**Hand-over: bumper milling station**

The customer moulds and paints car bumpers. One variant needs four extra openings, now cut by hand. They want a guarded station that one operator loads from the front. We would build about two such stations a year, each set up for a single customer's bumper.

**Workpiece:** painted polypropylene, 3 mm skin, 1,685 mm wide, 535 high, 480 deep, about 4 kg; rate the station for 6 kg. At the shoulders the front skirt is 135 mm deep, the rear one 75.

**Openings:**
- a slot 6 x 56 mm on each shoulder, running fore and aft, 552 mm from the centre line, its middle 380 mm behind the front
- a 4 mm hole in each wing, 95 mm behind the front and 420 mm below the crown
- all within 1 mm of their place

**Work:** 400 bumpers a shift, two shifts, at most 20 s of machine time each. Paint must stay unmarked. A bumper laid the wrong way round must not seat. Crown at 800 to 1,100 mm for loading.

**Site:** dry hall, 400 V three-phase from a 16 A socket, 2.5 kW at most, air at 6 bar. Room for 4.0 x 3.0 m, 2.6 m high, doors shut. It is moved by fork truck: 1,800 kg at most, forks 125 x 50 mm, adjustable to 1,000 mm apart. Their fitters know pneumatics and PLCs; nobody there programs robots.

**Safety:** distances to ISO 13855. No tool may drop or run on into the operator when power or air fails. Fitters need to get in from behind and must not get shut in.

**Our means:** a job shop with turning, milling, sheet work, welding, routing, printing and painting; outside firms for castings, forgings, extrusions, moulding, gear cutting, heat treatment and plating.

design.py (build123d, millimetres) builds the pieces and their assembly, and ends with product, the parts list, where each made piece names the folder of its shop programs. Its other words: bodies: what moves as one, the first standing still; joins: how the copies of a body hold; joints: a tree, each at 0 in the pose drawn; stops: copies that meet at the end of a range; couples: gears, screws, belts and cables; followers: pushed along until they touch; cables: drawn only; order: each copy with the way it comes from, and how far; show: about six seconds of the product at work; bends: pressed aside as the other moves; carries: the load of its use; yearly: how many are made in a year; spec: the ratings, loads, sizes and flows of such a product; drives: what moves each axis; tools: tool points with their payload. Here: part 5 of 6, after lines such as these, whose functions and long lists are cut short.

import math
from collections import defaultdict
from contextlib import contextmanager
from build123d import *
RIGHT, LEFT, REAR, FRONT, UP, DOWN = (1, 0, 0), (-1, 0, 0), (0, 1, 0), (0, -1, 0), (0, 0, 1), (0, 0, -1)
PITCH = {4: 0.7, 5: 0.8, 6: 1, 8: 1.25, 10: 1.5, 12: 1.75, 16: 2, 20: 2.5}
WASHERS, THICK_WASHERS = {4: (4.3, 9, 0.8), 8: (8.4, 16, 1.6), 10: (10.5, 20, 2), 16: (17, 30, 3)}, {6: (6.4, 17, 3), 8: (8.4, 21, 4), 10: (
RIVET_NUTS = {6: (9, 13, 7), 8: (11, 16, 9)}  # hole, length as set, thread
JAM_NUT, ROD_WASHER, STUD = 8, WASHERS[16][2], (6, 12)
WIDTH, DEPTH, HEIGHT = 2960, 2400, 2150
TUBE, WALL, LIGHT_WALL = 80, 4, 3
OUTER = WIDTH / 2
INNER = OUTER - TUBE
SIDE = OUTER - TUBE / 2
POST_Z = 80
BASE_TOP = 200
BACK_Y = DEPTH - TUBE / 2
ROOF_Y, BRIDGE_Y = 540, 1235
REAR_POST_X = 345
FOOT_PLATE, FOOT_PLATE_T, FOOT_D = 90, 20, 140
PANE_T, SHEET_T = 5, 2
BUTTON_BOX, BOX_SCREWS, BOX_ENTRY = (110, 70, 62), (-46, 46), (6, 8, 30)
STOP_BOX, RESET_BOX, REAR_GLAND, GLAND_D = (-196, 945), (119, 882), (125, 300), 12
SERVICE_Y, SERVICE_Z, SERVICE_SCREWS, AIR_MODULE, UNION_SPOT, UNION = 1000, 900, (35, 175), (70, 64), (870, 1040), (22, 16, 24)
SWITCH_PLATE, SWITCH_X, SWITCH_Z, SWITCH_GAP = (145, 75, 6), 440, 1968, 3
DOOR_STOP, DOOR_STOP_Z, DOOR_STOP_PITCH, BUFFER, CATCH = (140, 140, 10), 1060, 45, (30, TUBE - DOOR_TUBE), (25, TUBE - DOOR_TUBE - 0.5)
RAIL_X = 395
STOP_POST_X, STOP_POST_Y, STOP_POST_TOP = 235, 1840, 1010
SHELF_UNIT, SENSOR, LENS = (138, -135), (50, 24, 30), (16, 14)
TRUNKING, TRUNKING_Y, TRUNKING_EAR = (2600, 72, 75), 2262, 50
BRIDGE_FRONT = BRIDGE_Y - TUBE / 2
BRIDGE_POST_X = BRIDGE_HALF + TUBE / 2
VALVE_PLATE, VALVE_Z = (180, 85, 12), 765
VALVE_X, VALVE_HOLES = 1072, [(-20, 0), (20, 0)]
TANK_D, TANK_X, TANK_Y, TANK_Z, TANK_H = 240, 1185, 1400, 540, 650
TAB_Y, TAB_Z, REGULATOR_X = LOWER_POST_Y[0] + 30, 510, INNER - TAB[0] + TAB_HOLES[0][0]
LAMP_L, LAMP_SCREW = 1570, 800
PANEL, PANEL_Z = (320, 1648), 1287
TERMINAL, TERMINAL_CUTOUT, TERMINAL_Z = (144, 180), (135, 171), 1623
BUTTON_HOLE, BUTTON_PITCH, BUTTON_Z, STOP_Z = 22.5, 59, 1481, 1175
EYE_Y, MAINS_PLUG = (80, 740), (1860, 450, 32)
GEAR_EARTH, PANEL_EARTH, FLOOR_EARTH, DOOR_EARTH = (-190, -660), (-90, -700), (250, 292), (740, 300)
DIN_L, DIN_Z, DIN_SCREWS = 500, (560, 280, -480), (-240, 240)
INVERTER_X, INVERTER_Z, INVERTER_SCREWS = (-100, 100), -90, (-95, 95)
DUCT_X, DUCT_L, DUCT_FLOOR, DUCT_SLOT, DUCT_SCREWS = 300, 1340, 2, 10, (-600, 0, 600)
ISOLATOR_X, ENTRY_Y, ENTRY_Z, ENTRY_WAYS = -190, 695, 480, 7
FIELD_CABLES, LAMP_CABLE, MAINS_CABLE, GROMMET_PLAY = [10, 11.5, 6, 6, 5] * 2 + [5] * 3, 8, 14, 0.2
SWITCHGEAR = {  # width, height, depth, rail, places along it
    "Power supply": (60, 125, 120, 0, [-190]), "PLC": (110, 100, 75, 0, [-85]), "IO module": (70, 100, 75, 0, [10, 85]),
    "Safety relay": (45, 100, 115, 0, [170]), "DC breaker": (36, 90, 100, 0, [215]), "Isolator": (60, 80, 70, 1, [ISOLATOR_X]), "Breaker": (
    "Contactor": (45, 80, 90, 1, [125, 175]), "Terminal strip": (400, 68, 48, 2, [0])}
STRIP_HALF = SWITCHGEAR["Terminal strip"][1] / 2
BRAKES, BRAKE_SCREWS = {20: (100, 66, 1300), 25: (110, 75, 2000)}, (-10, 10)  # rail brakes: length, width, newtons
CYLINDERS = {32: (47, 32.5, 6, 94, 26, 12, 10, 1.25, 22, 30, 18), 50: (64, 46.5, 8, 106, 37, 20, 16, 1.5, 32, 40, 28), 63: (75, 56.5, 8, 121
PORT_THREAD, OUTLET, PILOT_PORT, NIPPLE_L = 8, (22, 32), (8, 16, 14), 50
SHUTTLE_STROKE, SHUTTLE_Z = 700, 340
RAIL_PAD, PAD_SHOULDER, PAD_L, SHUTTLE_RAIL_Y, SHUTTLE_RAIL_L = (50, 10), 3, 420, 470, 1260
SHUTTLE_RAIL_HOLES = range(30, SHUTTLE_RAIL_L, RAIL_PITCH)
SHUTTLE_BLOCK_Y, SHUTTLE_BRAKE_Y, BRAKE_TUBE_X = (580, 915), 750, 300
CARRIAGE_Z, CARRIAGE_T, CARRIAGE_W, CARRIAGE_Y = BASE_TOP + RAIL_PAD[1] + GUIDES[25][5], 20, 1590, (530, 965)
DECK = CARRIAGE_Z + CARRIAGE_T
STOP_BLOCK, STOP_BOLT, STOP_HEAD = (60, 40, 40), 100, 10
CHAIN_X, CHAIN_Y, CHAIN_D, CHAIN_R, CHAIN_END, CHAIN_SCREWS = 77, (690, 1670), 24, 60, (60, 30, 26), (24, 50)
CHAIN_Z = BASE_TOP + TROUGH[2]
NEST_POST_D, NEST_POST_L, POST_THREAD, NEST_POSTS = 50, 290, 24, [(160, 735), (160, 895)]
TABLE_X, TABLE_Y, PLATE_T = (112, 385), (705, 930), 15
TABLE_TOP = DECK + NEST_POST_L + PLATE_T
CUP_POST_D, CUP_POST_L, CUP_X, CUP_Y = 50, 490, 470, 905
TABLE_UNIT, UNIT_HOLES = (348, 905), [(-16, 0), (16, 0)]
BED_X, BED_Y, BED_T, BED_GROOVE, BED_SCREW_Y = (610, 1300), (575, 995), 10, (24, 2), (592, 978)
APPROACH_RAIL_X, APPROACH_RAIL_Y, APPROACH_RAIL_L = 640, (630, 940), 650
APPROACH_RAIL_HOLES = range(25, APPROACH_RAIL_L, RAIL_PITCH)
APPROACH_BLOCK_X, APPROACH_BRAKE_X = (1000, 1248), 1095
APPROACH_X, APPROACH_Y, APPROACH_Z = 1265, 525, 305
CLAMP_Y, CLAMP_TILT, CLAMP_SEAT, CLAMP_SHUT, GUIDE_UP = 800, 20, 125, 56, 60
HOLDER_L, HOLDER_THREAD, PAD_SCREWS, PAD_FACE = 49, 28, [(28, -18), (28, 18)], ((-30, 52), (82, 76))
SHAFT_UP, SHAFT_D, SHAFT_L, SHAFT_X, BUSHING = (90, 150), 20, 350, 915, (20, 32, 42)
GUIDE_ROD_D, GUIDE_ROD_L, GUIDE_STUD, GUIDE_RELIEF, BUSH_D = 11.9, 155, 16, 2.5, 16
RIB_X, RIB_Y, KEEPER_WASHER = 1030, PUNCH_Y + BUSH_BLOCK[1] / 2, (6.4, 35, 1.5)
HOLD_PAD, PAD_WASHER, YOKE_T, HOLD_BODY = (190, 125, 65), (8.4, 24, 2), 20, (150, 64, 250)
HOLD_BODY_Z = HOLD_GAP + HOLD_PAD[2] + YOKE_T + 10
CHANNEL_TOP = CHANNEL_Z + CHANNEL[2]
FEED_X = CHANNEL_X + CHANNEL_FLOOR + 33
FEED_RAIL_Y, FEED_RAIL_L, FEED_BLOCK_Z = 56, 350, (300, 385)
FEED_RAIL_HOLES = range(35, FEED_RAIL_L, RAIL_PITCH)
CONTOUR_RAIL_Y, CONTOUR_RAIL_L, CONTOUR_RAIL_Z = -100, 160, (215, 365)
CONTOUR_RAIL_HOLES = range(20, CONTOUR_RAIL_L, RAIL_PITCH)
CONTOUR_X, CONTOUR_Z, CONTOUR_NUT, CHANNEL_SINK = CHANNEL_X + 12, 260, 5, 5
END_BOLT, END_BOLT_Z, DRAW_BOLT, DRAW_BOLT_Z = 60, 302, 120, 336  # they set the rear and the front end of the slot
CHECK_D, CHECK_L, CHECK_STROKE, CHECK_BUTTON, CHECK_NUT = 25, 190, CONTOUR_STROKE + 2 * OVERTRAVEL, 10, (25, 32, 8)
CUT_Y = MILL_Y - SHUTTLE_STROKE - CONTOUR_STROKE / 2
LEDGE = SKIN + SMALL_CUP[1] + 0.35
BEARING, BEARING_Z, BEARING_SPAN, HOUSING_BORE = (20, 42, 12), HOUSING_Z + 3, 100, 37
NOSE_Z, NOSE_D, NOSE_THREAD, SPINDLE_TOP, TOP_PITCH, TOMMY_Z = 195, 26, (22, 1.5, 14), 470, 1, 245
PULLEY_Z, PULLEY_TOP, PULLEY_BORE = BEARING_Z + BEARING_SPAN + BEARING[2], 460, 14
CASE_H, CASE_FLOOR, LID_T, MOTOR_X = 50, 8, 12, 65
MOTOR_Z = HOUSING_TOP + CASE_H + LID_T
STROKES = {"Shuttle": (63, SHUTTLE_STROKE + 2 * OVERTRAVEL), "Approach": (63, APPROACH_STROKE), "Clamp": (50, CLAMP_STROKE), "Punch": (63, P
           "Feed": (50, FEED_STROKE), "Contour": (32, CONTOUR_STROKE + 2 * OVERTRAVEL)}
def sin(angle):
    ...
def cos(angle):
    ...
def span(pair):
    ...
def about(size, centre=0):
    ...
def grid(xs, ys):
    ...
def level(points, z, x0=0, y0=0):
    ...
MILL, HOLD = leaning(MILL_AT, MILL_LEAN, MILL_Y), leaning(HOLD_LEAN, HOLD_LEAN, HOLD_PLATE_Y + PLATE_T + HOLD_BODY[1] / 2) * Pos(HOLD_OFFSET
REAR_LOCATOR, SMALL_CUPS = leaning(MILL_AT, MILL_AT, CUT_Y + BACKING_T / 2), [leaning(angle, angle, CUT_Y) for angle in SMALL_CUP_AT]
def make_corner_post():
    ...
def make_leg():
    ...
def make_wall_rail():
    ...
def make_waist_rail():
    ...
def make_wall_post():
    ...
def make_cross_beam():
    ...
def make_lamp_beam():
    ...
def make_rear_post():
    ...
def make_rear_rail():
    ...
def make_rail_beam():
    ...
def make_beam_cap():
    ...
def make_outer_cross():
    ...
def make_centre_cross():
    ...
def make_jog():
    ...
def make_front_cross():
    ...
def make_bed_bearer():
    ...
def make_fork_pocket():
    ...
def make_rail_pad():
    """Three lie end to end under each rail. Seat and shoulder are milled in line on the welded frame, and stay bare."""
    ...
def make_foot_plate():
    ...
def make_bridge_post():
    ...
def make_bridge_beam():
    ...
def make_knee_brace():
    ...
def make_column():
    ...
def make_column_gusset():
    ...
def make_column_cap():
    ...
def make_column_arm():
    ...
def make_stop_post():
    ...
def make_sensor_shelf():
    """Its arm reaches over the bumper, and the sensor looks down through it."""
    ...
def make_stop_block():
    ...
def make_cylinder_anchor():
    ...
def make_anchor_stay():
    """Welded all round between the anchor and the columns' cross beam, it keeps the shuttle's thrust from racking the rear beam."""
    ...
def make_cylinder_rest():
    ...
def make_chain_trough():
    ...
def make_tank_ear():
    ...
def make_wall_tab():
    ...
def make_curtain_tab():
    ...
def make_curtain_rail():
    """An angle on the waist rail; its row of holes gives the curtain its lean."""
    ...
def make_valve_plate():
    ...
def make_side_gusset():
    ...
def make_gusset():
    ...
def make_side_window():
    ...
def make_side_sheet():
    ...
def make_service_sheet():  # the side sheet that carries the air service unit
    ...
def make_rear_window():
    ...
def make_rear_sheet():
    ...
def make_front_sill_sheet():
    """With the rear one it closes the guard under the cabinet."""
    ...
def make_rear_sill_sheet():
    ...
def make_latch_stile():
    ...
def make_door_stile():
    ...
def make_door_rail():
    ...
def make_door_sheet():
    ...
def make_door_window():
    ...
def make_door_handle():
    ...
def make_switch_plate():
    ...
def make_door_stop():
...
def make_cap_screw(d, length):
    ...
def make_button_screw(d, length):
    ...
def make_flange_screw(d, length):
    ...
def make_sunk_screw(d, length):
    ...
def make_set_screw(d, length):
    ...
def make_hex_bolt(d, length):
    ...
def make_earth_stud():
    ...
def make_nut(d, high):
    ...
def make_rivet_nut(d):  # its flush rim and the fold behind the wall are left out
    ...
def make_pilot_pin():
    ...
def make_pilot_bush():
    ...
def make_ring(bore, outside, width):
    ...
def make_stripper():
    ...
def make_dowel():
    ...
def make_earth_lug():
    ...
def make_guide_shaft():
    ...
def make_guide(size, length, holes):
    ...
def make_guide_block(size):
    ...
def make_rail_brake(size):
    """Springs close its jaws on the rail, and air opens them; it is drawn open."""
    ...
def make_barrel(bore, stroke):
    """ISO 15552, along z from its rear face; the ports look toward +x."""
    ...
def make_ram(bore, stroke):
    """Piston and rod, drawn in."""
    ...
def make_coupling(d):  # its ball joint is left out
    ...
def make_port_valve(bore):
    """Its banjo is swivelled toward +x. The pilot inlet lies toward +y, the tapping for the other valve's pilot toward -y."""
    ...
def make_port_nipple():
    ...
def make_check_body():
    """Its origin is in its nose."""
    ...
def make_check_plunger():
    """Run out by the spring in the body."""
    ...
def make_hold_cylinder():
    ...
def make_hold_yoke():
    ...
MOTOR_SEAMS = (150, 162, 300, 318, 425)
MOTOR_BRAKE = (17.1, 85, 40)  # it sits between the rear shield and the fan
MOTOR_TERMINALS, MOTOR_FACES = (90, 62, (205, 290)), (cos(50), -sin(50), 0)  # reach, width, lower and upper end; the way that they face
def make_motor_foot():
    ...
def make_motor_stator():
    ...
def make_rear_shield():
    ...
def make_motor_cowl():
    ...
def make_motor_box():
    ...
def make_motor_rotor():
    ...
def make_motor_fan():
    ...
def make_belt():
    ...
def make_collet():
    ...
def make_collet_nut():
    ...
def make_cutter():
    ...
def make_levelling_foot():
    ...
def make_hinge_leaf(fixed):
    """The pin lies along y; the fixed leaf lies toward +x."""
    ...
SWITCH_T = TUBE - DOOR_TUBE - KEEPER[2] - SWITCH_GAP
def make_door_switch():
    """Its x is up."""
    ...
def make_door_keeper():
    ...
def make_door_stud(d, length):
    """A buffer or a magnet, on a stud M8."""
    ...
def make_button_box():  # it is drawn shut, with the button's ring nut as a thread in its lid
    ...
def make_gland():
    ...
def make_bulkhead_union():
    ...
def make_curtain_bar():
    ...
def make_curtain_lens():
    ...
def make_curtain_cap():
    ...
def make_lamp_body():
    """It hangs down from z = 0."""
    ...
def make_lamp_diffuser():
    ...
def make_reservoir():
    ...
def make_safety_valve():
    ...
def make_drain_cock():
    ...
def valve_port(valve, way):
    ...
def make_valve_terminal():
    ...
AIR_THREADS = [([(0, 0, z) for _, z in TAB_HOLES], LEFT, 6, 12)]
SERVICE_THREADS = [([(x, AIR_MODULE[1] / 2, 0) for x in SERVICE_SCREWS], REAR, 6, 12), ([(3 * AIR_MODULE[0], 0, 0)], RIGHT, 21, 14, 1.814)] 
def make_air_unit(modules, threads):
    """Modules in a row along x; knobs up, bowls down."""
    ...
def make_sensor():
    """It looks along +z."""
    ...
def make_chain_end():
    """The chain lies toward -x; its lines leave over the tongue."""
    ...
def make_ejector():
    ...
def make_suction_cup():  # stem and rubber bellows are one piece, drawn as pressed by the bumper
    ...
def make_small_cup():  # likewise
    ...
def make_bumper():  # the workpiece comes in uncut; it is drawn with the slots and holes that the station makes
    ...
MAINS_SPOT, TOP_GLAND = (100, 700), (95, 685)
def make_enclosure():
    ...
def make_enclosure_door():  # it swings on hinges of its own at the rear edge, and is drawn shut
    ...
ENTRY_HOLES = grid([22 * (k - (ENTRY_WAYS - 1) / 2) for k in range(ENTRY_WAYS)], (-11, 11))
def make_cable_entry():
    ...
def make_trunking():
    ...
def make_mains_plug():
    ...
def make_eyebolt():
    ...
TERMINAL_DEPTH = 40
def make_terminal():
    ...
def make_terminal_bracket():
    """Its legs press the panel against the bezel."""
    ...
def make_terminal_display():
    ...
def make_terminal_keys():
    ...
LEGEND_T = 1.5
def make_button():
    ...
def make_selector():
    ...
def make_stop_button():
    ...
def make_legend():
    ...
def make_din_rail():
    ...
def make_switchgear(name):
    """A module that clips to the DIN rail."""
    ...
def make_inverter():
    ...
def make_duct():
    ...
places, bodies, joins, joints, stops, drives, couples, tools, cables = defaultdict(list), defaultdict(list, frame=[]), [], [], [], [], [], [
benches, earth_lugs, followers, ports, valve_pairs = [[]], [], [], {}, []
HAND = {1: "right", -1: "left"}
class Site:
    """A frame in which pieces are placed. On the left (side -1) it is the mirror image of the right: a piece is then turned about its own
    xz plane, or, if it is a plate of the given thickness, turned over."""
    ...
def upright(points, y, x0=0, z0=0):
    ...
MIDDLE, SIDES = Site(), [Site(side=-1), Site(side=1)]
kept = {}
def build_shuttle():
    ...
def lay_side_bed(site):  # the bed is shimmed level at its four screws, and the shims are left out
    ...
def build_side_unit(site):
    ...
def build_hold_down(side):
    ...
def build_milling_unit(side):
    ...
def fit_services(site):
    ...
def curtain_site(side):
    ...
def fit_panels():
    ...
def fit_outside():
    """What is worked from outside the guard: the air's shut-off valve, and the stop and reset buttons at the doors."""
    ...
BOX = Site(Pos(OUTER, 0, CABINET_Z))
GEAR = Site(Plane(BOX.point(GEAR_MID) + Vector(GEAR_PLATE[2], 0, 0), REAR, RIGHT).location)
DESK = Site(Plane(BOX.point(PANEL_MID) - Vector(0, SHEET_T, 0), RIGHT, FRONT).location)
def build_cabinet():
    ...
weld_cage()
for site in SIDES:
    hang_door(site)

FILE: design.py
for site in SIDES:
    for name, y in (("front", TUBE / 2), ("middle", BRIDGE_Y), ("rear", BACK_Y)):
        with site.bench(f"{name} foot", DOWN, 60):
            site.put("Levelling foot", (SIDE, y, 0))
            site.put("Foot nut", (SIDE, y, POST_Z - FOOT_PLATE_T), UP, 70, DOWN)
    lay_side_bed(site)
    site.rivet_nuts(6, [(RAIL_X, TRUNKING_Y - TRUNKING_EAR, BASE_TOP)], UP, kept[site.side]["beam"])
MIDDLE.put("Trunking", (0, TRUNKING_Y, BASE_TOP), travel=600)
MIDDLE.onward((0, -40, 0), (0, 0, 700))
MIDDLE.screws("Flange screw", 6, 16, level(grid(about(2 * RAIL_X), [TRUNKING_Y - TRUNKING_EAR]), BASE_TOP + 2), UP)
bumper_supports = build_shuttle()
for site in SIDES:
    build_side_unit(site)
    build_milling_unit(site.side)
    build_hold_down(site.side)
    fit_services(site)
fit_panels()
fit_outside()
build_cabinet()
bumper = MIDDLE.on("shuttle").put("Bumper", way=UP, travel=550)
joins.extend([bumper, support, "rests"] for support in bumper_supports)  # the suction cups also draw it down


# Cables and air tubes

AIR, LEAD, GREY, EARTH = "#1a6fd0 plastic", "black rubber", "#9a9a96 plastic", "#9cb82c plastic"
TUBE_D, THIN_TUBE_D, PILOT_TUBE_D, HOSE_D, LEAD_D, STRAND = 8, 6, 4, 12, 4, 7
LANE_X, LANE_Y, LANE_Z = INNER - 50, TRUNKING_Y - 22, BASE_TOP + 10
RISER = (BRIDGE_POST_X, BRIDGE_Y + TUBE / 2 + 25)


def run(body, corners, radius):
    """Points and directions along a cable that is tied to one body; its corners are rounded."""
    corners = [Vector(corner) for corner in corners]
    legs = [b - a for a, b in zip(corners, corners[1:])]
    stations = [(corners[0], legs[0])]
    for k, (before, after) in enumerate(zip(legs, legs[1:]), 1):
        half = before.get_angle(after) / 2
        back = min(radius * sin(half) / cos(half), before.length * (0.9 if k == 1 else 0.48), after.length * (0.9 if after is legs[-1] else 0.48))
        if half > 1:
            stations += [(corners[k] - before.normalized() * back, before), (corners[k] + after.normalized() * back, after)]
    return [[body, list(spot), list(way.normalized())] for spot, way in [*stations, (corners[-1], legs[-1])]]


def lay(d, finish, corners, body=None, moving=(), radius=None):
    """A cable that is tied along the frame and then, after a free loop, along a moving body."""
    radius = radius or 5 * d
    cables.append({"d": d, "finish": finish, "through": run("frame", corners, radius) + (run(body, moving, radius) if body else [])})


def plug(site, spot, out, length):
    """The last straight before a port or socket."""
    return [site.point(Vector(spot) + Vector(out) * length), site.point(spot)]


def cylinder_end(axis, strand, length):
    """The last straight of a strand, from so far off the cylinder: -1 and 1 are the tubes to the rear and the front port, 0 is the reed switches' lead."""
    site, _, (rear, front), out = ports[axis]
    foot = (rear + front) / 2 + (front - rear).normalized() * (strand * ((front - rear).length / 2 - OUTLET[0]))
    return [site.point(foot + Vector(out) * high) for high in (length, OUTLET[1] if strand else -1)]


def from_valve(site, number, strand, reach):
    """The first straight from the valve terminal, and its y and z."""
    x, y, z = Vector(valve_port(number, strand)) + Vector(VALVE_X, BRIDGE_FRONT + 35, VALVE_Z)
    return [site.point((x - 10 * (not strand), y, z)), site.point((reach + STRAND * strand, y, z))], y, z


def plumb(site, strand):
    """One strand of each cylinder's bundle, from its valve."""
    hand, shift, (d, finish) = HAND[site.side], STRAND * strand, (TUBE_D, AIR) if strand else (LEAD_D, LEAD)
    hold, mill = (Site(frame, site.side) for frame in (HOLD, MILL))
    at = lambda *corners: [site.point(corner) for corner in corners]
    valve = lambda number, reach: from_valve(site, number, strand, reach)

    def up_the_post(number, aside):
        start, y, _ = valve(number, 1225 - 20 * (number - 4))
        x, low, back = RISER[0] + aside + shift, 400 + 25 * (number - 4) + shift, RISER[1] + shift
        return start + at((abs(start[1].X), y, low), (1110, y, low), (1060, back, low), (x, back, low)), x, back

    start, y, z = valve(0, LANE_X - 25 if strand < 0 else 1160)
    clamp = cylinder_end(f"{hand} clamp", strand, 45)
    if strand < 0:
        x, face = REGULATOR_X, TAB_Y + AIR_MODULE[0]
        lay(d, finish, start + at((abs(start[1].X), 900, z), (x - 15, 760, TAB_Z), (x - 15, face, TAB_Z)))
        lay(d, finish, at((x + 15, face, TAB_Z), (x + 15, 1020, TAB_Z), (x + 15, 1020, 640)), f"{hand} approach", clamp)
    else:
        lay(d, finish, start + at((abs(start[1].X), 1150, z - 50)), f"{hand} approach", clamp)

    start, y, _ = valve(1, LANE_X)
    last = cylinder_end(f"{hand} punch", strand, 68 - shift)
    front, low = last[0].Y, 350 - shift
    lay(d, finish, start + at((LANE_X + shift, y, 300 + shift), (LANE_X + shift, 1000, 300 + shift)), f"{hand} approach", at((1290, front, low), (abs(last[0].X), front, low)) + last, radius=90)

    start, y, _ = valve(2, LANE_X - 25)
    last = cylinder_end(f"{hand} approach", strand, 85 + shift)
    x, low = LANE_X - 25 + shift, LANE_Z + 25 + shift
    lay(d, finish, start + at((x, y, low), (x, APPROACH_Y, low), (x, APPROACH_Y, last[0].Z)) + last, radius=60)

    start, y, _ = valve(3, LANE_X - 50)
    x, low, back = LANE_X - 50 + shift, LANE_Z + 8 + shift, LANE_Y - 60 + shift
    start += at((x, y, low))
    if site.side > 0:
        last = cylinder_end("shuttle", strand, 80 + shift)
        lay(d, finish, start + at((x, back, low), (130 + shift, back, low), (130 + shift, back, last[0].Z), (0, back, last[0].Z)) + last)
    elif strand <= 0:  # the ejector's air and its vacuum switch
        fixed, moving = through_chain(site.side, strand, x, low)
        lay(THIN_TUBE_D if strand else LEAD_D, LEAD, start + fixed, "shuttle", moving + to_table(moving[-1], site.side, shift, *((0, 45) if strand else (25, 15))))

    riser, x, back = up_the_post(4, -25)
    over = hold.point((-HOLD_BODY[0] / 2 - 60, 0, HOLD_BODY_Z + 360 + shift))
    lay(d, finish, riser + at((x, back, 1400 + shift)) + [over] + cylinder_end(f"{hand} hold-down", strand, 70 + shift), radius=120)

    riser, x, back = up_the_post(5, 0)
    last = cylinder_end(f"{hand} feed", strand, 45) if strand else plug(mill, (FEED_X + 22, CYLINDERS[50][0] / 2 - 1, CHANNEL_TOP - 60), REAR, 90)
    lay(d, finish, riser + at((x, back, 1120 + shift), (x, 1900 + shift, 1120 + shift), (x - 90, 1900 + shift, 1120 + shift)), f"{hand} contour", last)

    riser, x, back = up_the_post(6, 22)
    last = cylinder_end(f"{hand} contour", strand, 160)
    lay(d, finish, riser + at((x, back, 1060 + shift), (x, last[0].Y, 1060 + shift)) + last)

    if strand < 0:
        start, y, _ = valve(7, 1165)
        front, low = APPROACH_RAIL_Y[0] - BRAKES[20][1] / 2, BASE_TOP + BED_T + 18
        lay(THIN_TUBE_D, AIR, start + at((abs(start[1].X), 1150, start[1].Z), (LANE_X, 1100, 330), (LANE_X, 1000, 330)), f"{hand} approach",
            at((1290, front - 22, 320), (APPROACH_BRAKE_X, front - 22, 320), (APPROACH_BRAKE_X, front - 22, low), (APPROACH_BRAKE_X, front, low)))
    elif strand > 0 < site.side:
        start, y, _ = valve(7, 1145)
        x, port = start[1].X, (RAIL_X - BRAKES[25][1] / 2, SHUTTLE_BRAKE_Y, CARRIAGE_Z - 22)
        fixed, moving = through_chain(site.side, -1, x, LANE_Z)
        lay(THIN_TUBE_D, LEAD, start + [(x, y + 45, start[1].Z), (x, y + 45, LANE_Z)] + fixed, "shuttle",
            moving + [(moving[-1][0], 815, DECK + 4), (BRAKE_TUBE_X, 815, DECK + 22), (BRAKE_TUBE_X, port[1], DECK + 22), (BRAKE_TUBE_X, *port[1:]), port], radius=20)


def chain_loop(aside=0, out=0):
    """The lower and the upper run of the cable chain, or of a line that lies so far aside and outward in it."""
    x, low, high = CHAIN_X + aside, CHAIN_Z + CHAIN_END[2] / 2 - out, CHAIN_Z + CHAIN_END[2] / 2 + 2 * CHAIN_R + out
    return [(x, CHAIN_Y[1], low), (x, CHAIN_Y[1] + 20, low)], [(x, CHAIN_Y[1] + 20 - SHUTTLE_STROKE / 2, high), (x, CHAIN_Y[0], high)]


def through_chain(side, strand, x, z):
    """From a side lane, behind the rails' ends, into the chain; and out of it, down on to the carriage. Strand -1 is an air tube, 0 a lead."""
    layer, y = 2 * strand + 1, STOP_POST_Y - TUBE / 2 - 12 + 10 * strand
    (mouth, lower), (upper, end) = chain_loop(4 * side, 3.5 * layer)
    beside, lane_, ahead = CHAIN_X + 55 * side, CHAIN_X + 36 + 8 * side + 4 * layer, CHAIN_END[0] + 30 + 4 * layer
    fixed = [(side * x, y, z), (beside, y, z), (beside, mouth[1] - ahead, mouth[2]), (mouth[0], mouth[1] - ahead, mouth[2]), lower]
    return fixed, [upper, (end[0], end[1] - ahead, end[2]), (lane_, end[1] - ahead, DECK + 4)]


def to_table(start, side, shift, aside, back):
    """Along the carriage and up behind a nest post, to a socket on the rear of the table's unit."""
    post, y, x, top = side * (NEST_POSTS[1][0] + 15 + shift), TABLE_Y[1] + 20 + shift, side * (TABLE_UNIT[0] + aside), TABLE_TOP + 15
    return [(start[0], y, start[2]), (post, y, start[2]), (post, y + 35, top), (x, y + 35, top), (x, TABLE_UNIT[1] + back, top)]


def strip_foot(way):
    return GEAR.point((190 - 22 * way, DIN_Z[2] - STRIP_HALF, 20))


def to_entry(way):
    """From the terminal strip to one grommet of the entry."""
    foot, y, z = strip_foot(way), ENTRY_Y - ENTRY_HOLES[way][0], ENTRY_Z + ENTRY_HOLES[way][1]
    return [foot, (foot.X, foot.Y, 700), (1555, foot.Y, 600 + 8 * (way % 2)), (1555, y, 600 + 8 * (way % 2)), (1555, y, z)], y, z


def field_cable(way, finish, corners, side=1, **loop):
    """Out of the cabinet into the lane along the wall; cables for the left cross along the rear beam."""
    (inside, y, z), (x, low, back) = to_entry(way), lane(way)
    lay(FIELD_CABLES[way], finish, inside + [(x, y, z), (x, y, low)] + [(x, back, low), (-x, back, low)] * (side < 0) + corners, **loop)


def lane(way):
    """x along the walls, height, and y along the rear beam."""
    column, row = divmod(way, 4)
    return INNER - 8 - 11 * column, LANE_Z + 11 * row, LANE_Y + 11 * ((column + row) % 4)


def wire_side(site, first):
    at = lambda *corners: [site.point(corner) for corner in corners]
    motor, bar, feed = Site(MILL * Pos(MOTOR_X, 0, MOTOR_Z), site.side), curtain_site(site.side), f"{HAND[site.side]} feed"
    (reach, _, (foot, top)), cowl = MOTOR_TERMINALS, MOTOR_SEAMS[4] + 18
    x, y, _ = Vector(MOTOR_FACES) * (reach - 10)
    lead = [(-9, 0, cowl), (-55, 0, cowl), (-52, -52, cowl), (-15, -76, cowl - 75), (x, y - 6, top + 45), (x, y, top)]  # from the box of the thermistor and the brake
    cables.append({"d": 6, "finish": "white plastic", "through": run(feed, [motor.point(spot) for spot in lead], 40)})
    terminals = plug(motor, (x, y, foot), DOWN, 10)
    x, z, _ = lane(first)
    post = (RISER[0] + 25, RISER[1] + 45)
    field_cable(first, GREY, at((x, post[1], z), (*post, z), (*post, 1250), (post[0], post[1] + 70, 1290)), site.side, body=feed, moving=terminals)
    x, z, _ = lane(first + 1)
    back = BRIDGE_FRONT + 70
    field_cable(first + 1, GREY, at((x, back + 40, z), (VALVE_X - 15, back + 40, z), (VALVE_X - 15, back + 40, VALVE_Z), (VALVE_X - 15, back, VALVE_Z)), site.side)
    x, z, _ = lane(first + 2)
    last = plug(bar, (0, 0, -20), DOWN, 50)
    field_cable(first + 2, LEAD, at((x, 585, z), (x, 585, last[0].Z)) + last, site.side)
    x, z, _ = lane(first + 3)
    post, y, last = REAR_POST_X - 25, DEPTH - TUBE - 5, plug(site, (SWITCH_X, DEPTH - TUBE + SWITCH_T / 2, SWITCH_Z - 49), DOWN, 50)
    field_cable(first + 3, LEAD, at((x, y, z), (post, y, z), (post, y, SWITCH_Z - 160), (SWITCH_X, y, SWITCH_Z - 160)) + last, site.side)
    x, z, _ = lane(first + 4)
    unit, y, top = STOP_POST_X + SHELF_UNIT[0], STOP_POST_Y + TUBE / 2 + 12, STOP_POST_TOP + PLATE_T + SENSOR[2] / 2
    field_cable(first + 4, LEAD, at((x, y, z), (STOP_POST_X, y, z), (STOP_POST_X, y, top), (unit, y, top), (unit, STOP_POST_Y + SHELF_UNIT[1] + 12, top)), site.side)
    for strand in (-1, 0, 1):
        plumb(site, strand)
    hug, high, inlet = TANK_D / 2 + 10, TANK_Z + TANK_H - 110, (VALVE_X - 25, BRIDGE_FRONT + 55)
    lay(HOSE_D, AIR, at((TANK_X + hug, TANK_Y - 12, high), (TANK_X + hug, TANK_Y - hug, high), (inlet[0], TANK_Y - hug, high - 20), (*inlet, high - 150), (*inlet, VALVE_Z + 30)), radius=hug - 12)


def plumb_supply():
    """From the service unit through the guard to the right reservoir, and from a tee in its inlet to the left one."""
    unit, (y, z), (_, head, shank) = OUTER + SHEET_T + AIR_MODULE[1] / 2, UNION_SPOT, UNION
    lay(HOSE_D, AIR, [(unit, SERVICE_Y, SERVICE_Z), (unit, y, SERVICE_Z), (unit + 55, y, z), (OUTER + SHEET_T + head, y, z)], radius=40)
    mouth, low, wall, floor = TANK_X + TANK_D / 2 + 25, TANK_Z + 110, INNER - 10, LANE_Z + 50
    lay(HOSE_D, AIR, [(OUTER + SHEET_T - shank, y, z), (wall, y, z), (wall, y, 1185), (wall, TANK_Y, 1230), (wall, TANK_Y + 40, 860), (wall, TANK_Y, low), (mouth, TANK_Y, low)], radius=50)
    x = mouth - 12
    lay(HOSE_D, AIR, [(x, TANK_Y + 12, low), (x, 1760, low), (x + 25, LANE_Y + 45, 400), (x + 25, LANE_Y + 45, floor), (-x - 25, LANE_Y + 45, floor), (-x - 25, 1760, floor), (-x - 25, 1760, low),
                      (-mouth - 50, TANK_Y + 150, low), (-mouth - 50, TANK_Y, low), (-mouth, TANK_Y, low)])


def plumb_cups():
    top = TABLE_TOP + 15
    for site in SIDES:
        stem, high = DECK + CUP_POST_L + 35, top + 45
        start = [(-TABLE_UNIT[0] + site.side * 35, TABLE_UNIT[1], top), (-TABLE_UNIT[0] + site.side * 72, TABLE_UNIT[1], top)]
        rise = [(-200, CUP_Y + 25, high), (CUP_X - 50, CUP_Y + 25, high)] * (site.side > 0)
        cables.append({"d": THIN_TUBE_D, "finish": AIR, "through": run("shuttle", [*start, *rise, *plug(site, (CUP_X - 12, CUP_Y, stem), LEFT, 38)], 30)})
        for frame in SMALL_CUPS:
            last = plug(Site(frame, site.side), (0, -8, 10 - LEDGE), FRONT, CUT_Y - CUP_Y - 8)
            cables.append({"d": THIN_TUBE_D, "finish": AIR, "through": run("shuttle", [site.point((CUP_X + 12, CUP_Y, min(last[0].Z, stem + 20))), *last], 30)})


def wire_machine():
    wire_side(SIDES[1], 0)
    wire_side(SIDES[0], 5)
    plumb_supply()
    plumb_cups()
    size, aside, high = PILOT_PORT
    for body, pair in valve_pairs:  # the air that goes to one port opens the check valve in the other
        for one, other in (pair, pair[::-1]):
            cables.append({"d": PILOT_TUBE_D, "finish": AIR, "through": run(body, [(one * Pos(size / 2, aside, high)).position, (other * Pos(OUTLET[0] + size / 2, -aside, high)).position], 0)})
    lower, upper = chain_loop()
    lay(CHAIN_D, "black plastic", lower, "shuttle", upper)
    fixed, moving = through_chain(1, 0, *lane(10)[:2])
    field_cable(10, LEAD, fixed, body="shuttle", moving=moving + to_table(moving[-1], 1, 0, 0, SENSOR[1] / 2))
    (x, z, _), y, (aside, contact, out) = lane(11), DEPTH - TUBE - 11, BOX_ENTRY
    into = lambda box, way: upright([(0, RESET_BOX[1] - 90), (0, box[1] - contact)], DEPTH + SHEET_T + out, box[0] + way * aside)
    field_cable(11, LEAD, [(x, y, z), (REAR_GLAND[0], y, z), *upright([REAR_GLAND], y), *upright([REAR_GLAND], DEPTH + 50), *into(RESET_BOX, 1)])
    lay(FIELD_CABLES[11], LEAD, into(RESET_BOX, -1)[::-1] + into(STOP_BOX, 1))
    gland, y = BOX.point((*TOP_GLAND, 0)), BRIDGE_FRONT - 10
    foot = GEAR.point((195, DIN_Z[2] + STRIP_HALF, 20))
    lay(LAMP_CABLE, GREY, [foot, (foot.X, foot.Y, 960), (1610, foot.Y, 1020), (1610, gland.Y, 1200), (1610, gland.Y, 2020), (gland.X, gland.Y, 2080), (gland.X, gland.Y, HEIGHT + 70), (INNER - 15, gland.Y, HEIGHT + 70),
                  (INNER - 15, gland.Y, HEIGHT - 100), (INNER - 15, y, HEIGHT - 100), (900, y, HEIGHT - 100), (850, y + 25, HEIGHT - 112), (LAMP_L / 2 - 3, y + 25, HEIGHT - 112)])
    gland, foot, floor = BOX.point((*MAINS_SPOT, 0)), GEAR.point((-170, DIN_Z[2] - STRIP_HALF, 20)), 7
    lay(MAINS_CABLE, GREY, [MAINS_PLUG, (2030, *MAINS_PLUG[1:]), (2030, 170, floor), (1800, 100, floor), (gland.X, 260, floor), (gland.X, gland.Y, floor), (gland.X, gland.Y, 420), (1640, 600, 500),
                   (1640, foot.Y, 560), (foot.X, foot.Y, 680), foot], radius=160)


def wire_cabinet():
    """Each wire leaves its terminal for the nearest gap between the rows, and changes rows in a duct."""
    gaps = (400, 100, -300)

    def terminal(name, copy, way, aside=0):
        x, y, high = (INVERTER_X[copy], INVERTER_Z, 165) if name == "Inverter" else (SWITCHGEAR[name][4][copy], DIN_Z[SWITCHGEAR[name][3]], SWITCHGEAR[name][1])
        return x + aside, y + way * high / 2, min((gap for gap in gaps if way * (gap - y) > 0), key=lambda gap: abs(gap - y))

    def wire(d, finish, a, b, deep):
        (xa, ya, gap_a), (xb, yb, gap_b), duct = terminal(*a), terminal(*b), DUCT_X * (1 if terminal(*a)[0] + terminal(*b)[0] > 0 else -1) + count % 5 * 8 - 16
        gap_a, gap_b = (gap + count % 7 * 8 - 24 for gap in (gap_a, gap_b))
        corners = [(xa, ya), (xa, gap_a), *[(duct, gap_a), (duct, gap_b)] * (gap_a != gap_b), (xb, gap_b), (xb, yb)]
        lay(d, finish, [GEAR.point((*corner, deep)) for corner in corners], radius=4 * d)

    strip = lambda aside: ("Terminal strip", 0, 1, aside)
    power = [(strip(-170), ("Isolator", 0, 1)), (("Isolator", 0, -1, -15), ("Breaker", 0, -1)), (("Isolator", 0, -1), ("Breaker", 1, -1)), (("Isolator", 0, -1, 15), ("Contactor", 0, -1, -10)),
             (("Contactor", 0, 1, -10), ("Contactor", 1, 1)), (("Contactor", 1, -1, -10), ("Breaker", 2, -1)), (("Contactor", 1, -1), ("Breaker", 3, -1)), (("Breaker", 0, 1), ("Power supply", 0, -1, -15)),
             (("Breaker", 1, 1), strip(170)), *[pair for k in (0, 1) for pair in ((("Breaker", 2 + k, 1), ("Inverter", k, 1, 5)), (("Inverter", k, -1, 5), strip(-20 + 50 * k)))]]
    fused = [("PLC", 0, -1, -40), ("IO module", 0, -1, -25), ("IO module", 1, -1, -25), ("Safety relay", 0, -1, -15), strip(-120), strip(-110), strip(-100)]
    control = [(("Power supply", 0, -1, 15), ("DC breaker", 0, -1, -16)), *[(("DC breaker", 0, -1, 4 * k - 10), end) for k, end in enumerate(fused)],
               *[(("Safety relay", 0, -1, 15), end) for end in (("Contactor", 0, 1, 15), ("Inverter", 0, 1, 25), ("Inverter", 1, 1, 25), ("PLC", 0, -1, 45), strip(140))],
               (("Contactor", 0, -1, 15), ("Contactor", 1, -1, 15)), *[(("PLC", 0, -1, 20 * k), ("Inverter", k, 1, -25)) for k in (0, 1)],
               (("PLC", 0, -1, -20), strip(-80)), (("IO module", 0, -1), strip(70)), (("IO module", 1, -1), strip(100))]
    for count, (a, b) in enumerate(power + control):
        wire(*((6, LEAD) if count < len(power) else (4, "#1d3f8c plastic")), a, b, 16 + count % 3 * 7)
    tail = LEGEND_T - 45
    backs = [((x + 5, y, tail), ("IO module", k % 2, -1, 4 * k - 28)) for k, (x, y) in enumerate(BUTTON_SPOTS)]
    backs += [((x - 5, y, tail), ("DC breaker", 0, -1, 2 * k - 14)) for k, (x, y) in enumerate(BUTTON_SPOTS)]
    backs += [((x, STOP_SPOT[1], tail), ("Safety relay", 0, -1, x)) for x in (-5, 5)] + [((0, TERMINAL_Z - PANEL_Z - 50, -TERMINAL_DEPTH), ("PLC", 0, -1, -50))]
    for count, (back, end) in enumerate(backs):
        (x, y, gap), deep, start = terminal(*end), 40 + count % 3 * 5, DESK.point(back)
        duct, gap = -DUCT_X - 20 + count % 6 * 8, gap - 25 + count % 17 * 3
        y0, z0 = GEAR.point((duct, 0, 0)).Y, GEAR.point((0, 0, deep)).X
        lay(3, "#1d3f8c plastic", [start, (start.X, y0, start.Z), (z0, y0, start.Z), *[GEAR.point((*corner, deep)) for corner in ((duct, gap), (x, gap), (x, y))]])


def wire_earth():
    """Frame, enclosure, gear plate, operator panel and door each have their own wire from the strip's earth terminals."""
    (frame, floor, board, panel, door), d = earth_lugs, FIELD_CABLES[-1]
    inside, y, z = to_entry(len(FIELD_CABLES) - 1)
    lay(d, EARTH, inside + [(SIDE - 10, y, z), (SIDE - 10, y, 380)] + frame)
    lay(d, EARTH, [GEAR.point((GEAR_EARTH[0], y, 20)) for y in (DIN_Z[2] - STRIP_HALF, GEAR_EARTH[1] + 115)] + board)
    for way, corners in ((13, [(1760, 330, 680), (1860, 560, 420), (door[0].X, door[0].Y, 460), *door]), (14, [(1560, floor[0].Y, 400), *floor]), (15, [(1600, 130, 740), (1600, 60, 760), *panel])):
        foot = strip_foot(way)
        lay(d, EARTH, [foot, (foot.X, foot.Y, 720), *corners])


wire_machine()
wire_cabinet()
wire_earth()


def copies(name, piece):
    return [place * piece for place in places[name]]


if __name__ == "__main__":
    assembly = Compound(children=[
        *copies("Corner post", make_corner_post()),  # Corner post
        *copies("Wall rail", make_wall_rail()),  # Wall rail
        *copies("Wall post", make_wall_post()),  # Wall post
        *copies("Waist rail", make_waist_rail()),  # Waist rail
        *copies("Side gusset", make_side_gusset()),  # Side gusset
        *copies("Leg", make_leg()),  # Leg
        *copies("Foot plate", make_foot_plate()),  # Foot plate
        *copies("Cross beam", make_cross_beam()),  # Cross beam
        *copies("Rail beam", make_rail_beam()),  # Rail beam
        *copies("Beam cap", make_beam_cap()),  # Beam cap
        *copies("Outer cross", make_outer_cross()),  # Outer cross
        *copies("Bed bearer", make_bed_bearer()),  # Bed bearer
        *copies("Jog", make_jog()),  # Jog
        *copies("Fork pocket", make_fork_pocket()),  # Fork pocket
        *copies("Rail pad", make_rail_pad()),  # Rail pad
        *copies("Approach bracket", make_approach_bracket()),  # Approach bracket

        *copies("Front cross", make_front_cross()),  # Front cross
        *copies("Centre cross", make_centre_cross()),  # Centre cross
        *copies("Cylinder anchor", make_cylinder_anchor()),  # Cylinder anchor
        *copies("Anchor stay", make_anchor_stay()),  # Anchor stay
        *copies("Cylinder rest", make_cylinder_rest()),  # Cylinder rest
        *copies("Chain trough", make_chain_trough()),  # Chain trough
        *copies("Stop post", make_stop_post()),  # Stop post
        *copies("Sensor shelf", make_sensor_shelf()),  # Sensor shelf
        *copies("Stop block", make_stop_block()),  # Stop block
        *copies("Column", make_column()),  # Column
        *copies("Column gusset", make_column_gusset()),  # Column gusset
        *copies("Column cap", make_column_cap()),  # Column cap
        *copies("Column arm", make_column_arm()),  # Column arm
        *copies("Rear post", make_rear_post()),  # Rear post
        *copies("Door stop", make_door_stop()),  # Door stop
        *copies("Switch plate", make_switch_plate()),  # Switch plate
        *copies("Bridge post", make_bridge_post()),  # Bridge post
        *copies("Tank ear", make_tank_ear()),  # Tank ear
        *copies("Wall tab", make_wall_tab()),  # Wall tab
        *copies("Curtain tab", make_curtain_tab()),  # Curtain tab
        *copies("Curtain rail", make_curtain_rail()),  # Curtain rail
        *copies("Rear rail", make_rear_rail()),  # Rear rail
        *copies("Gusset", make_gusset()),  # Gusset
        *copies("Bridge beam", make_bridge_beam()),  # Bridge beam
        *copies("Knee brace", make_knee_brace()),  # Knee brace
        *copies("Hold plate", make_hold_plate()),  # Hold plate
        *copies("Hold cap", make_hold_cap()),  # Hold cap
        *copies("Hold foot", make_hold_foot()),  # Hold foot
        *copies("Lamp beam", make_lamp_beam()),  # Lamp beam
        *copies("Front sill sheet", make_front_sill_sheet()),  # Front sill sheet
        *copies("Rear sill sheet", make_rear_sill_sheet()),  # Rear sill sheet
        *copies("Earth stud", make_earth_stud()),  # Earth stud
        *copies("Cabinet arm", make_cabinet_arm()),  # Cabinet arm
        *copies("Cabinet strut", make_cabinet_strut()),  # Cabinet strut
        *copies("Cabinet tie", make_cabinet_tie()),  # Cabinet tie
        *copies("Tie cap", make_tie_cap()),  # Tie cap
        *copies("Latch stile", make_latch_stile()),  # Latch stile
        *copies("Door rail", make_door_rail()),  # Door rail
        *copies("Door stile", make_door_stile()),  # Door stile
        *copies("Door sheet", make_door_sheet()),  # Door sheet
        *copies("Door handle", make_door_handle()),  # Door handle
        *copies("Lockout tongue", make_lockout_tongue()),  # Lockout tongue
        *copies("Door buffer", make_door_stud(*BUFFER)),  # Door buffer
        *copies("Door catch", make_door_stud(*CATCH)),  # Door catch
        *copies("Post leaf", make_hinge_leaf(True)),  # Post leaf
        *copies("Door leaf", make_hinge_leaf(False)),  # Door leaf
        *copies("Levelling foot", make_levelling_foot()),  # Levelling foot
        *copies("Foot nut", make_nut(20, 10)),  # Foot nut
        *copies("Rivet nut M8", make_rivet_nut(8)),  # Rivet nut M8
        *copies("Side bed", make_side_bed()),  # Side bed
        *copies("Bed washer", make_ring(*THICK_WASHERS[8])),  # Bed washer
        *copies("Approach guide", make_guide(20, APPROACH_RAIL_L, APPROACH_RAIL_HOLES)),  # Approach guide
        *copies("Small block", make_guide_block(20)),  # Small block
        *copies("Approach brake", make_rail_brake(20)),  # Approach brake
        *copies("Rivet nut M6", make_rivet_nut(6)),  # Rivet nut M6
        *copies("Trunking", make_trunking()),  # Trunking
        *copies("Shuttle guide", make_guide(25, SHUTTLE_RAIL_L, SHUTTLE_RAIL_HOLES)),  # Shuttle guide
        *copies("Large block", make_guide_block(25)),  # Large block
        *copies("Shuttle brake", make_rail_brake(25)),  # Shuttle brake
        *copies("Stop bolt", make_hex_bolt(16, STOP_BOLT)),  # Stop bolt
        *copies("Lock nut", make_nut(16, JAM_NUT)),  # Lock nut
        *copies("Shuttle barrel", make_barrel(*STROKES["Shuttle"])),  # Shuttle barrel
        *copies("Shuttle ram", make_ram(*STROKES["Shuttle"])),  # Shuttle ram
        *copies("Jam nut", make_nut(16, JAM_NUT)),  # Jam nut
        *copies("Coupling", make_coupling(16)),  # Coupling
        *copies("Carriage plate", make_carriage_plate()),  # Carriage plate
        *copies("Rod block", make_rod_block()),  # Rod block
        *copies("Stop lug", make_stop_lug()),  # Stop lug
        *copies("Chain block", make_chain_block()),  # Chain block
        *copies("Chain end", make_chain_end()),  # Chain end
        *copies("Nest post", make_nest_post()),  # Nest post
        *copies("Cup post", make_cup_post()),  # Cup post
        *copies("Jack", make_jack()),  # Jack
        *copies("Shoulder stand", make_shoulder_stand()),  # Shoulder stand
        *copies("Table", make_table()),  # Table
        *copies("Ejector", make_ejector()),  # Ejector
        *copies("Suction cup", make_suction_cup()),  # Suction cup
        *copies("Wing plate", make_wing_plate()),  # Wing plate
        *copies("Pilot socket", make_pilot_socket()),  # Pilot socket
        *copies("Pilot bush", make_pilot_bush()),  # Pilot bush
        *copies("Wing support", make_wing_support()),  # Wing support
        *copies("Clamp anvil", make_clamp_anvil()),  # Clamp anvil
        *copies("Die button", make_die_button()),  # Die button
        *copies("Washer M8", make_ring(*WASHERS[8])),  # Washer M8
        *copies("Jack plate", make_jack_plate()),  # Jack plate
        *copies("Shoulder support", make_shoulder_support()),  # Shoulder support
        *copies("Edge locator", make_edge_locator()),  # Edge locator
        *copies("Backing post", make_backing_post()),  # Backing post
        *copies("Backing plate", make_backing_plate()),  # Backing plate
        *copies("Backing block", make_backing_block()),  # Backing block
        *copies("Rear locator", make_rear_locator()),  # Rear locator
        *copies("Small cup", make_small_cup()),  # Small cup
        *copies("Pad washer", make_ring(*PAD_WASHER)),  # Pad washer
        *copies("Sensor", make_sensor()),  # Sensor
        *copies("Crown support", make_crown_support()),  # Crown support
        *copies("Rod nut", make_nut(16, 16)),  # Rod nut
        *copies("Side slide", make_side_slide()),  # Side slide
        *copies("Left side slide", make_left_side_slide()),  # Left side slide
        *copies("Side upright", make_side_upright()),  # Side upright
        *copies("Side rib", make_side_rib()),  # Side rib
        *copies("Pilot arm", make_pilot_arm()),  # Pilot arm
        *copies("Pilot pin", make_pilot_pin()),  # Pilot pin
        *copies("Jack screw", make_hex_bolt(16, JACK_SCREW_L)),  # Jack screw
        *copies("Bush block", make_bush_block()),  # Bush block
        *copies("Ball bushing", make_ring(*BUSHING)),  # Ball bushing
        *copies("Keeper washer", make_ring(*KEEPER_WASHER)),  # Keeper washer
        *copies("Punch barrel", make_barrel(*STROKES["Punch"])),  # Punch barrel
        *copies("Punch ram", make_ram(*STROKES["Punch"])),  # Punch ram
        *copies("Punch holder", make_punch_holder()),  # Punch holder
        *copies("Punch", make_punch()),  # Punch
        *copies("Stripper", make_stripper()),  # Stripper
        *copies("Guide shaft", make_guide_shaft()),  # Guide shaft
        *copies("Washer M10", make_ring(*WASHERS[10])),  # Washer M10
        *copies("Washer M16", make_ring(*WASHERS[16])),  # Washer M16
        *copies("Clamp barrel", make_barrel(*STROKES["Clamp"])),  # Clamp barrel
        *copies("Clamp ram", make_ram(*STROKES["Clamp"])),  # Clamp ram
        *copies("Clamp head", make_clamp_head()),  # Clamp head
        *copies("Guide bush", make_guide_bush()),  # Guide bush
        *copies("Pad holder", make_pad_holder()),  # Pad holder
        *copies("Clamp pad", make_clamp_pad()),  # Clamp pad
        *copies("Guide rod", make_guide_rod()),  # Guide rod
        *copies("Approach barrel", make_barrel(*STROKES["Approach"])),  # Approach barrel
        *copies("Approach ram", make_ram(*STROKES["Approach"])),  # Approach ram
        *copies("Rod angle", make_rod_angle()),  # Rod angle
        *copies("Large port valve", make_port_valve(63)),  # Large port valve
        *copies("Medium port valve", make_port_valve(50)),  # Medium port valve
        *copies("Small port valve", make_port_valve(32)),  # Small port valve
        *copies("Port nipple", make_port_nipple()),  # Port nipple
        *copies("Mount plate", make_mount_plate()),  # Mount plate
        *copies("Mount flange", make_mount_flange()),  # Mount flange
        *copies("Contour bracket", make_contour_bracket()),  # Contour bracket
        *copies("Contour stop", make_contour_stop()),  # Contour stop
        *copies("End bolt", make_hex_bolt(10, END_BOLT)),  # End bolt
        *copies("Draw bolt", make_hex_bolt(10, DRAW_BOLT)),  # Draw bolt
        *copies("Stop nut", make_nut(10, CONTOUR_NUT)),  # Stop nut
        *copies("Check body", make_check_body()),  # Check body
        *copies("Check plunger", make_check_plunger()),  # Check plunger
        *copies("Check nut", make_ring(*CHECK_NUT)),  # Check nut
        *copies("Check holder", make_check_holder()),  # Check holder
        *copies("Check anvil", make_check_anvil()),  # Check anvil
        *copies("Contour guide", make_guide(20, CONTOUR_RAIL_L, CONTOUR_RAIL_HOLES)),  # Contour guide
        *copies("Contour barrel", make_barrel(*STROKES["Contour"])),  # Contour barrel
        *copies("Contour ram", make_ram(*STROKES["Contour"])),  # Contour ram
        *copies("Contour nut", make_nut(10, CONTOUR_NUT)),  # Contour nut
        *copies("Contour coupling", make_coupling(10)),  # Contour coupling
        *copies("Feed channel", make_feed_channel()),  # Feed channel
        *copies("Left feed channel", make_left_feed_channel()),  # Left feed channel
        *copies("Feed guide", make_guide(20, FEED_RAIL_L, FEED_RAIL_HOLES)),  # Feed guide
        *copies("Feed end", make_feed_end()),  # Feed end
        *copies("Feed barrel", make_barrel(*STROKES["Feed"])),  # Feed barrel
        *copies("Feed ram", make_ram(*STROKES["Feed"])),  # Feed ram
        *copies("Spindle housing", make_spindle_housing()),  # Spindle housing
        *copies("Spindle", make_spindle()),  # Spindle
        *copies("Inner ring", make_ring(BEARING[0], 27, BEARING[2])),  # Inner ring
        *copies("Outer ring", make_ring(27.1, *BEARING[1:])),  # Outer ring
        *copies("Inner spacer", make_inner_spacer()),  # Inner spacer
        *copies("Outer spacer", make_outer_spacer()),  # Outer spacer
        *copies("Nose cap", make_nose_cap()),  # Nose cap
        *copies("Spindle pulley", make_spindle_pulley()),  # Spindle pulley
        *copies("Spindle nut", make_ring(12, 22, 8)),  # Spindle nut
        *copies("Collet", make_collet()),  # Collet
        *copies("Collet nut", make_collet_nut()),  # Collet nut
        *copies("Cutter", make_cutter()),  # Cutter
        *copies("Belt case", make_belt_case()),  # Belt case
        *copies("Front shield", make_ring(17.1, 122, span(MOTOR_SEAMS[:2]))),  # Front shield
        *copies("Rear shield", make_rear_shield()),  # Rear shield
        *copies("Motor stator", make_motor_stator()),  # Motor stator
        *copies("Motor rotor", make_motor_rotor()),  # Motor rotor
        *copies("Motor fan", make_motor_fan()),  # Motor fan
        *copies("Motor brake", make_ring(*MOTOR_BRAKE)),  # Motor brake
        *copies("Motor foot", make_motor_foot()),  # Motor foot
        *copies("Motor cowl", make_motor_cowl()),  # Motor cowl
        *copies("Motor box", make_motor_box()),  # Motor box
        *copies("Case lid", make_case_lid()),  # Case lid
        *copies("Motor pulley", make_motor_pulley()),  # Motor pulley
        *copies("Belt", make_belt()),  # Belt
        *copies("Belt cover", make_belt_cover()),  # Belt cover
        *copies("Tension plate", make_tension_plate()),  # Tension plate
        *copies("Tension nut", make_nut(6, 5.2)),  # Tension nut
        *copies("Lid washer", make_ring(*THICK_WASHERS[6])),  # Lid washer
        *copies("Deck washer", make_ring(*THICK_WASHERS[6])),  # Deck washer
        *copies("Feed saddle", make_feed_saddle()),  # Feed saddle
        *copies("Feed lug", make_feed_lug()),  # Feed lug
        *copies("Mount washer", make_ring(*THICK_WASHERS[10])),  # Mount washer
        *copies("Dowel", make_dowel()),  # Dowel
        *copies("Hold cylinder", make_hold_cylinder()),  # Hold cylinder
        *copies("Hold yoke", make_hold_yoke()),  # Hold yoke
        *copies("Hold pad", make_hold_pad()),  # Hold pad
        *copies("Reservoir", make_reservoir()),  # Reservoir
        *copies("Safety valve", make_safety_valve()),  # Safety valve
        *copies("Drain cock", make_drain_cock()),  # Drain cock
        *copies("Valve plate", make_valve_plate()),  # Valve plate
        *copies("Valve terminal", make_valve_terminal()),  # Valve terminal
        *copies("Regulator", make_air_unit(1, AIR_THREADS)),  # Regulator
        *copies("Door keeper", make_door_keeper()),  # Door keeper
        *copies("Door switch", make_door_switch()),  # Door switch
        *copies("Curtain bar", make_curtain_bar()),  # Curtain bar
        *copies("Curtain lens", make_curtain_lens()),  # Curtain lens
        *copies("Curtain cap", make_curtain_cap()),  # Curtain cap
        *copies("Service unit", make_air_unit(3, SERVICE_THREADS)),  # Service unit
        *copies("Side sheet", make_side_sheet()),  # Side sheet
        *copies("Service sheet", make_service_sheet()),  # Service sheet
        *copies("Bulkhead union", make_bulkhead_union()),  # Bulkhead union
        *copies("Union nut", make_nut(UNION[0], 6)),  # Union nut
        *copies("Gland", make_gland()),  # Gland
        *copies("Gland nut", make_nut(GLAND_D, 4)),  # Gland nut
        *copies("Button box", make_button_box()),  # Button box
        *copies("Side window", make_side_window()),  # Side window
        *copies("Door window", make_door_window()),  # Door window
        *copies("Rear sheet", make_rear_sheet()),  # Rear sheet
        *copies("Rear window", make_rear_window()),  # Rear window
        *copies("Lamp body", make_lamp_body()),  # Lamp body
        *copies("Lamp diffuser", make_lamp_diffuser()),  # Lamp diffuser
        *copies("Lock washer", make_ring(6.4, 11, 1)),  # Lock washer
        *copies("Earth lug", make_earth_lug()),  # Earth lug
        *copies("Earth nut", make_nut(6, 5.2)),  # Earth nut
        *copies("Enclosure", make_enclosure()),  # Enclosure
        *copies("Cable entry", make_cable_entry()),  # Cable entry
        *copies("Eyebolt", make_eyebolt()),  # Eyebolt
        *copies("Gear plate", make_gear_plate()),  # Gear plate
        *copies("DIN rail", make_din_rail()),  # DIN rail
        *copies("Power supply", make_switchgear("Power supply")),  # Power supply
        *copies("PLC", make_switchgear("PLC")),  # PLC
        *copies("IO module", make_switchgear("IO module")),  # IO module
        *copies("Safety relay", make_switchgear("Safety relay")),  # Safety relay
        *copies("DC breaker", make_switchgear("DC breaker")),  # DC breaker
        *copies("Isolator", make_switchgear("Isolator")),  # Isolator
        *copies("Breaker", make_switchgear("Breaker")),  # Breaker
        *copies("Contactor", make_switchgear("Contactor")),  # Contactor
        *copies("Terminal strip", make_switchgear("Terminal strip")),  # Terminal strip
        *copies("Inverter", make_inverter()),  # Inverter
        *copies("Duct", make_duct()),  # Duct
        *copies("Washer M4", make_ring(*WASHERS[4])),  # Washer M4
        *copies("Operator panel", make_operator_panel()),  # Operator panel
        *copies("Rating plate", make_rating_plate()),  # Rating plate
        *copies("Terminal", make_terminal()),  # Terminal
        *copies("Terminal display", make_terminal_display()),  # Terminal display
        *copies("Terminal keys", make_terminal_keys()),  # Terminal keys
        *copies("Terminal bracket", make_terminal_bracket()),  # Terminal bracket
        *copies("Legend", make_legend()),  # Legend
        *copies("Stop disc", make_ring(BUTTON_HOLE, 60, LEGEND_T)),  # Stop disc
        *copies("White lamp", make_button()),  # White lamp
        *copies("Green button", make_button()),  # Green button
        *copies("Blue button", make_button()),  # Blue button
        *copies("Selector", make_selector()),  # Selector
        *copies("Red button", make_button()),  # Red button
        *copies("Amber lamp", make_button()),  # Amber lamp
        *copies("Stop button", make_stop_button()),  # Stop button
        *copies("Button nut", make_ring(22, 29, 8)),  # Button nut
        *copies("Enclosure door", make_enclosure_door()),  # Enclosure door
        *copies("Mains plug", make_mains_plug()),  # Mains plug
        *copies("Bumper", make_bumper()),  # Bumper
        *copies("Button screw M4x6", make_button_screw(4, 6)),  # Button screw M4x6
        *copies("Button screw M4x8", make_button_screw(4, 8)),  # Button screw M4x8
        *copies("Button screw M4x10", make_button_screw(4, 10)),  # Button screw M4x10
        *copies("Button screw M5x16", make_button_screw(5, 16)),  # Button screw M5x16
        *copies("Button screw M6x12", make_button_screw(6, 12)),  # Button screw M6x12
        *copies("Button screw M6x20", make_button_screw(6, 20)),  # Button screw M6x20
        *copies("Cap screw M4x10", make_cap_screw(4, 10)),  # Cap screw M4x10
        *copies("Cap screw M4x16", make_cap_screw(4, 16)),  # Cap screw M4x16
        *copies("Cap screw M4x40", make_cap_screw(4, 40)),  # Cap screw M4x40
        *copies("Cap screw M5x16", make_cap_screw(5, 16)),  # Cap screw M5x16
        *copies("Cap screw M5x20", make_cap_screw(5, 20)),  # Cap screw M5x20
        *copies("Cap screw M6x16", make_cap_screw(6, 16)),  # Cap screw M6x16
        *copies("Cap screw M6x20", make_cap_screw(6, 20)),  # Cap screw M6x20
        *copies("Cap screw M6x25", make_cap_screw(6, 25)),  # Cap screw M6x25
        *copies("Cap screw M6x30", make_cap_screw(6, 30)),  # Cap screw M6x30
        *copies("Cap screw M8x16", make_cap_screw(8, 16)),  # Cap screw M8x16
        *copies("Cap screw M8x25", make_cap_screw(8, 25)),  # Cap screw M8x25
        *copies("Cap screw M8x30", make_cap_screw(8, 30)),  # Cap screw M8x30
        *copies("Cap screw M8x35", make_cap_screw(8, 35)),  # Cap screw M8x35
        *copies("Cap screw M8x65", make_cap_screw(8, 65)),  # Cap screw M8x65
        *copies("Cap screw M8x70", make_cap_screw(8, 70)),  # Cap screw M8x70
        *copies("Cap screw M8x100", make_cap_screw(8, 100)),  # Cap screw M8x100
        *copies("Cap screw M10x25", make_cap_screw(10, 25)),  # Cap screw M10x25
        *copies("Cap screw M10x35", make_cap_screw(10, 35)),  # Cap screw M10x35
        *copies("Cap screw M10x40", make_cap_screw(10, 40)),  # Cap screw M10x40
        *copies("Cap screw M10x50", make_cap_screw(10, 50)),  # Cap screw M10x50
        *copies("Flange screw M6x12", make_flange_screw(6, 12)),  # Flange screw M6x12
        *copies("Flange screw M6x16", make_flange_screw(6, 16)),  # Flange screw M6x16
        *copies("Flange screw M6x20", make_flange_screw(6, 20)),  # Flange screw M6x20
        *copies("Set screw M4x6", make_set_screw(4, 6)),  # Set screw M4x6
        *copies("Set screw M6x10", make_set_screw(6, 10)),  # Set screw M6x10
        *copies("Set screw M6x25", make_set_screw(6, 25)),  # Set screw M6x25
        *copies("Set screw M8x12", make_set_screw(8, 12)),  # Set screw M8x12
        *copies("Sunk screw M6x20", make_sunk_screw(6, 20)),  # Sunk screw M6x20
    ])

STEEL, ALUMINIUM, ACETAL = "mild steel S235", "aluminium 6061-T6", "acetal (POM)"
CREAM, WHITE, BLUE = "#e6e5d6 paint", "#f1f1ec paint", "#1466c8 paint"
MADE = [
    (STEEL, CREAM, ["Corner post", "Leg", "Wall rail", "Waist rail", "Wall post", "Cross beam", "Lamp beam", "Rear post", "Rear rail", "Rail beam", "Beam cap", "Outer cross", "Centre cross", "Jog",
                    "Front cross", "Bed bearer", "Fork pocket", "Rail pad", "Foot plate", "Bridge post", "Bridge beam", "Knee brace", "Column", "Column gusset", "Column cap",
                    "Column arm", "Stop post", "Sensor shelf",
                    "Stop block", "Cylinder anchor", "Anchor stay", "Cylinder rest", "Tank ear", "Wall tab", "Curtain tab", "Gusset", "Latch stile", "Door stile", "Door rail", "Door sheet", "Door handle", "Switch plate",
                    "Side gusset", "Chain trough", "Curtain rail", "Door stop", "Lockout tongue", "Service sheet",
                    "Cabinet arm", "Cabinet tie", "Tie cap", "Cabinet strut", "Approach bracket", "Front sill sheet", "Rear sill sheet", "Side sheet", "Rear sheet", "Operator panel"]),
    (STEEL, WHITE, ["Mount plate", "Mount flange", "Hold plate", "Hold cap", "Hold foot"]),
    (STEEL, "#70747b paint", ["Side upright", "Side rib", "Side slide", "Left side slide"]),
    (STEEL, "zinc steel", ["Gear plate", "Contour bracket", "Contour stop", "Check anvil"]),
    (STEEL, "blackened steel", ["Side bed", "Pilot arm", "Stop lug", "Tension plate"]),
    ("PC", "clear", ["Side window", "Rear window", "Door window"]),
    (ALUMINIUM, "aluminium", ["Valve plate", "Rating plate", "Carriage plate", "Rod block", "Nest post", "Cup post", "Table", "Jack", "Shoulder stand", "Jack plate", "Wing plate", "Pilot socket",
                              "Backing post", "Backing plate", "Chain block", "Rod angle", "Bush block", "Punch holder", "Left feed channel", "Check holder",
                              "Clamp head", "Pad holder", "Feed channel", "Feed end", "Feed saddle", "Feed lug", "Spindle housing", "Nose cap", "Motor pulley"]),
    (ALUMINIUM, "black paint", ["Belt case", "Belt cover", "Case lid", "Wing support"]),
    (ACETAL, "black plastic", ["Crown support", "Shoulder support", "Clamp anvil", "Edge locator", "Rear locator", "Backing block", "Clamp pad", "Hold pad"]),
    ("tool steel O1", "steel", ["Punch", "Die button"]),
    ("alloy steel 42CrMo4", "steel", ["Spindle"]),
    ("steel C45", "steel", ["Guide rod", "Inner spacer", "Outer spacer", "Spindle pulley"]),
    ("phosphor bronze", "bronze", ["Guide bush"]),
]
pieces = {name: {"folder": name.lower().replace(" ", "_"), "material": material, "finish": finish} for material, finish, names in MADE for name in names}


def thread(spot, out, d, depth, pitch=None, male=False):
    return {"male": male, "d": d, "pitch": pitch or PITCH[d], "from": list(spot), "to": list(Vector(spot) - Vector(out) * depth)}


def tapped(groups):
    return [thread(spot, *rest) for spots, *rest in groups for spot in spots]


def buy(name, what, finish, material, grams, threads=(), **more):
    pieces[name] = {"bought": what, "finish": finish, "material": material, "grams": grams, **({"threads": list(threads)} if threads else {}), **more}


pieces["Guide rod"]["threads"] = [thread((0, 0, GUIDE_STUD), UP, 8, GUIDE_STUD - 3, male=True)]
pieces["Pad holder"]["threads"] = [thread((GUIDE_UP, 0, 0), DOWN, 8, GUIDE_STUD + 3), thread((0, 0, 0), DOWN, 16, HOLDER_THREAD, 1.5)]
pieces["Stop block"]["threads"] = [thread((0, 0, STOP_BLOCK[0]), UP, 16, 40)]
pieces["Spindle"]["threads"] = [thread((0, 0, NOSE_Z), DOWN, NOSE_THREAD[0], NOSE_THREAD[2], NOSE_THREAD[1], True), thread((0, 0, SPINDLE_TOP), UP, 12, SPINDLE_TOP - PULLEY_TOP, TOP_PITCH, True)]
STANDARDS = {"Cap screw": "ISO4762", "Button screw": "ISO7380", "Sunk screw": "ISO10642", "Set screw": "ISO4026", "Washer": "ISO7089"}
for name in places:
    if (kind := name.rpartition(" ")[0]) in STANDARDS:
        pieces[name] = {"bought": name.replace(kind, STANDARDS[kind])}
for length in (12, 16, 20):
    buy(f"Flange screw M6x{length}", f"flanged button head screw M6x{length}", "zinc steel", "steel", round(1.8 + 0.18 * length, 1), [thread((0, 0, -length), DOWN, 6, length, male=True)])
for d, (_, length, thread_l) in RIVET_NUTS.items():
    buy(f"Rivet nut M{d}", f"blind rivet nut M{d}, knurled, small head", "zinc steel", "steel", d - 3, [thread((0, 0, -length), DOWN, d, thread_l)])
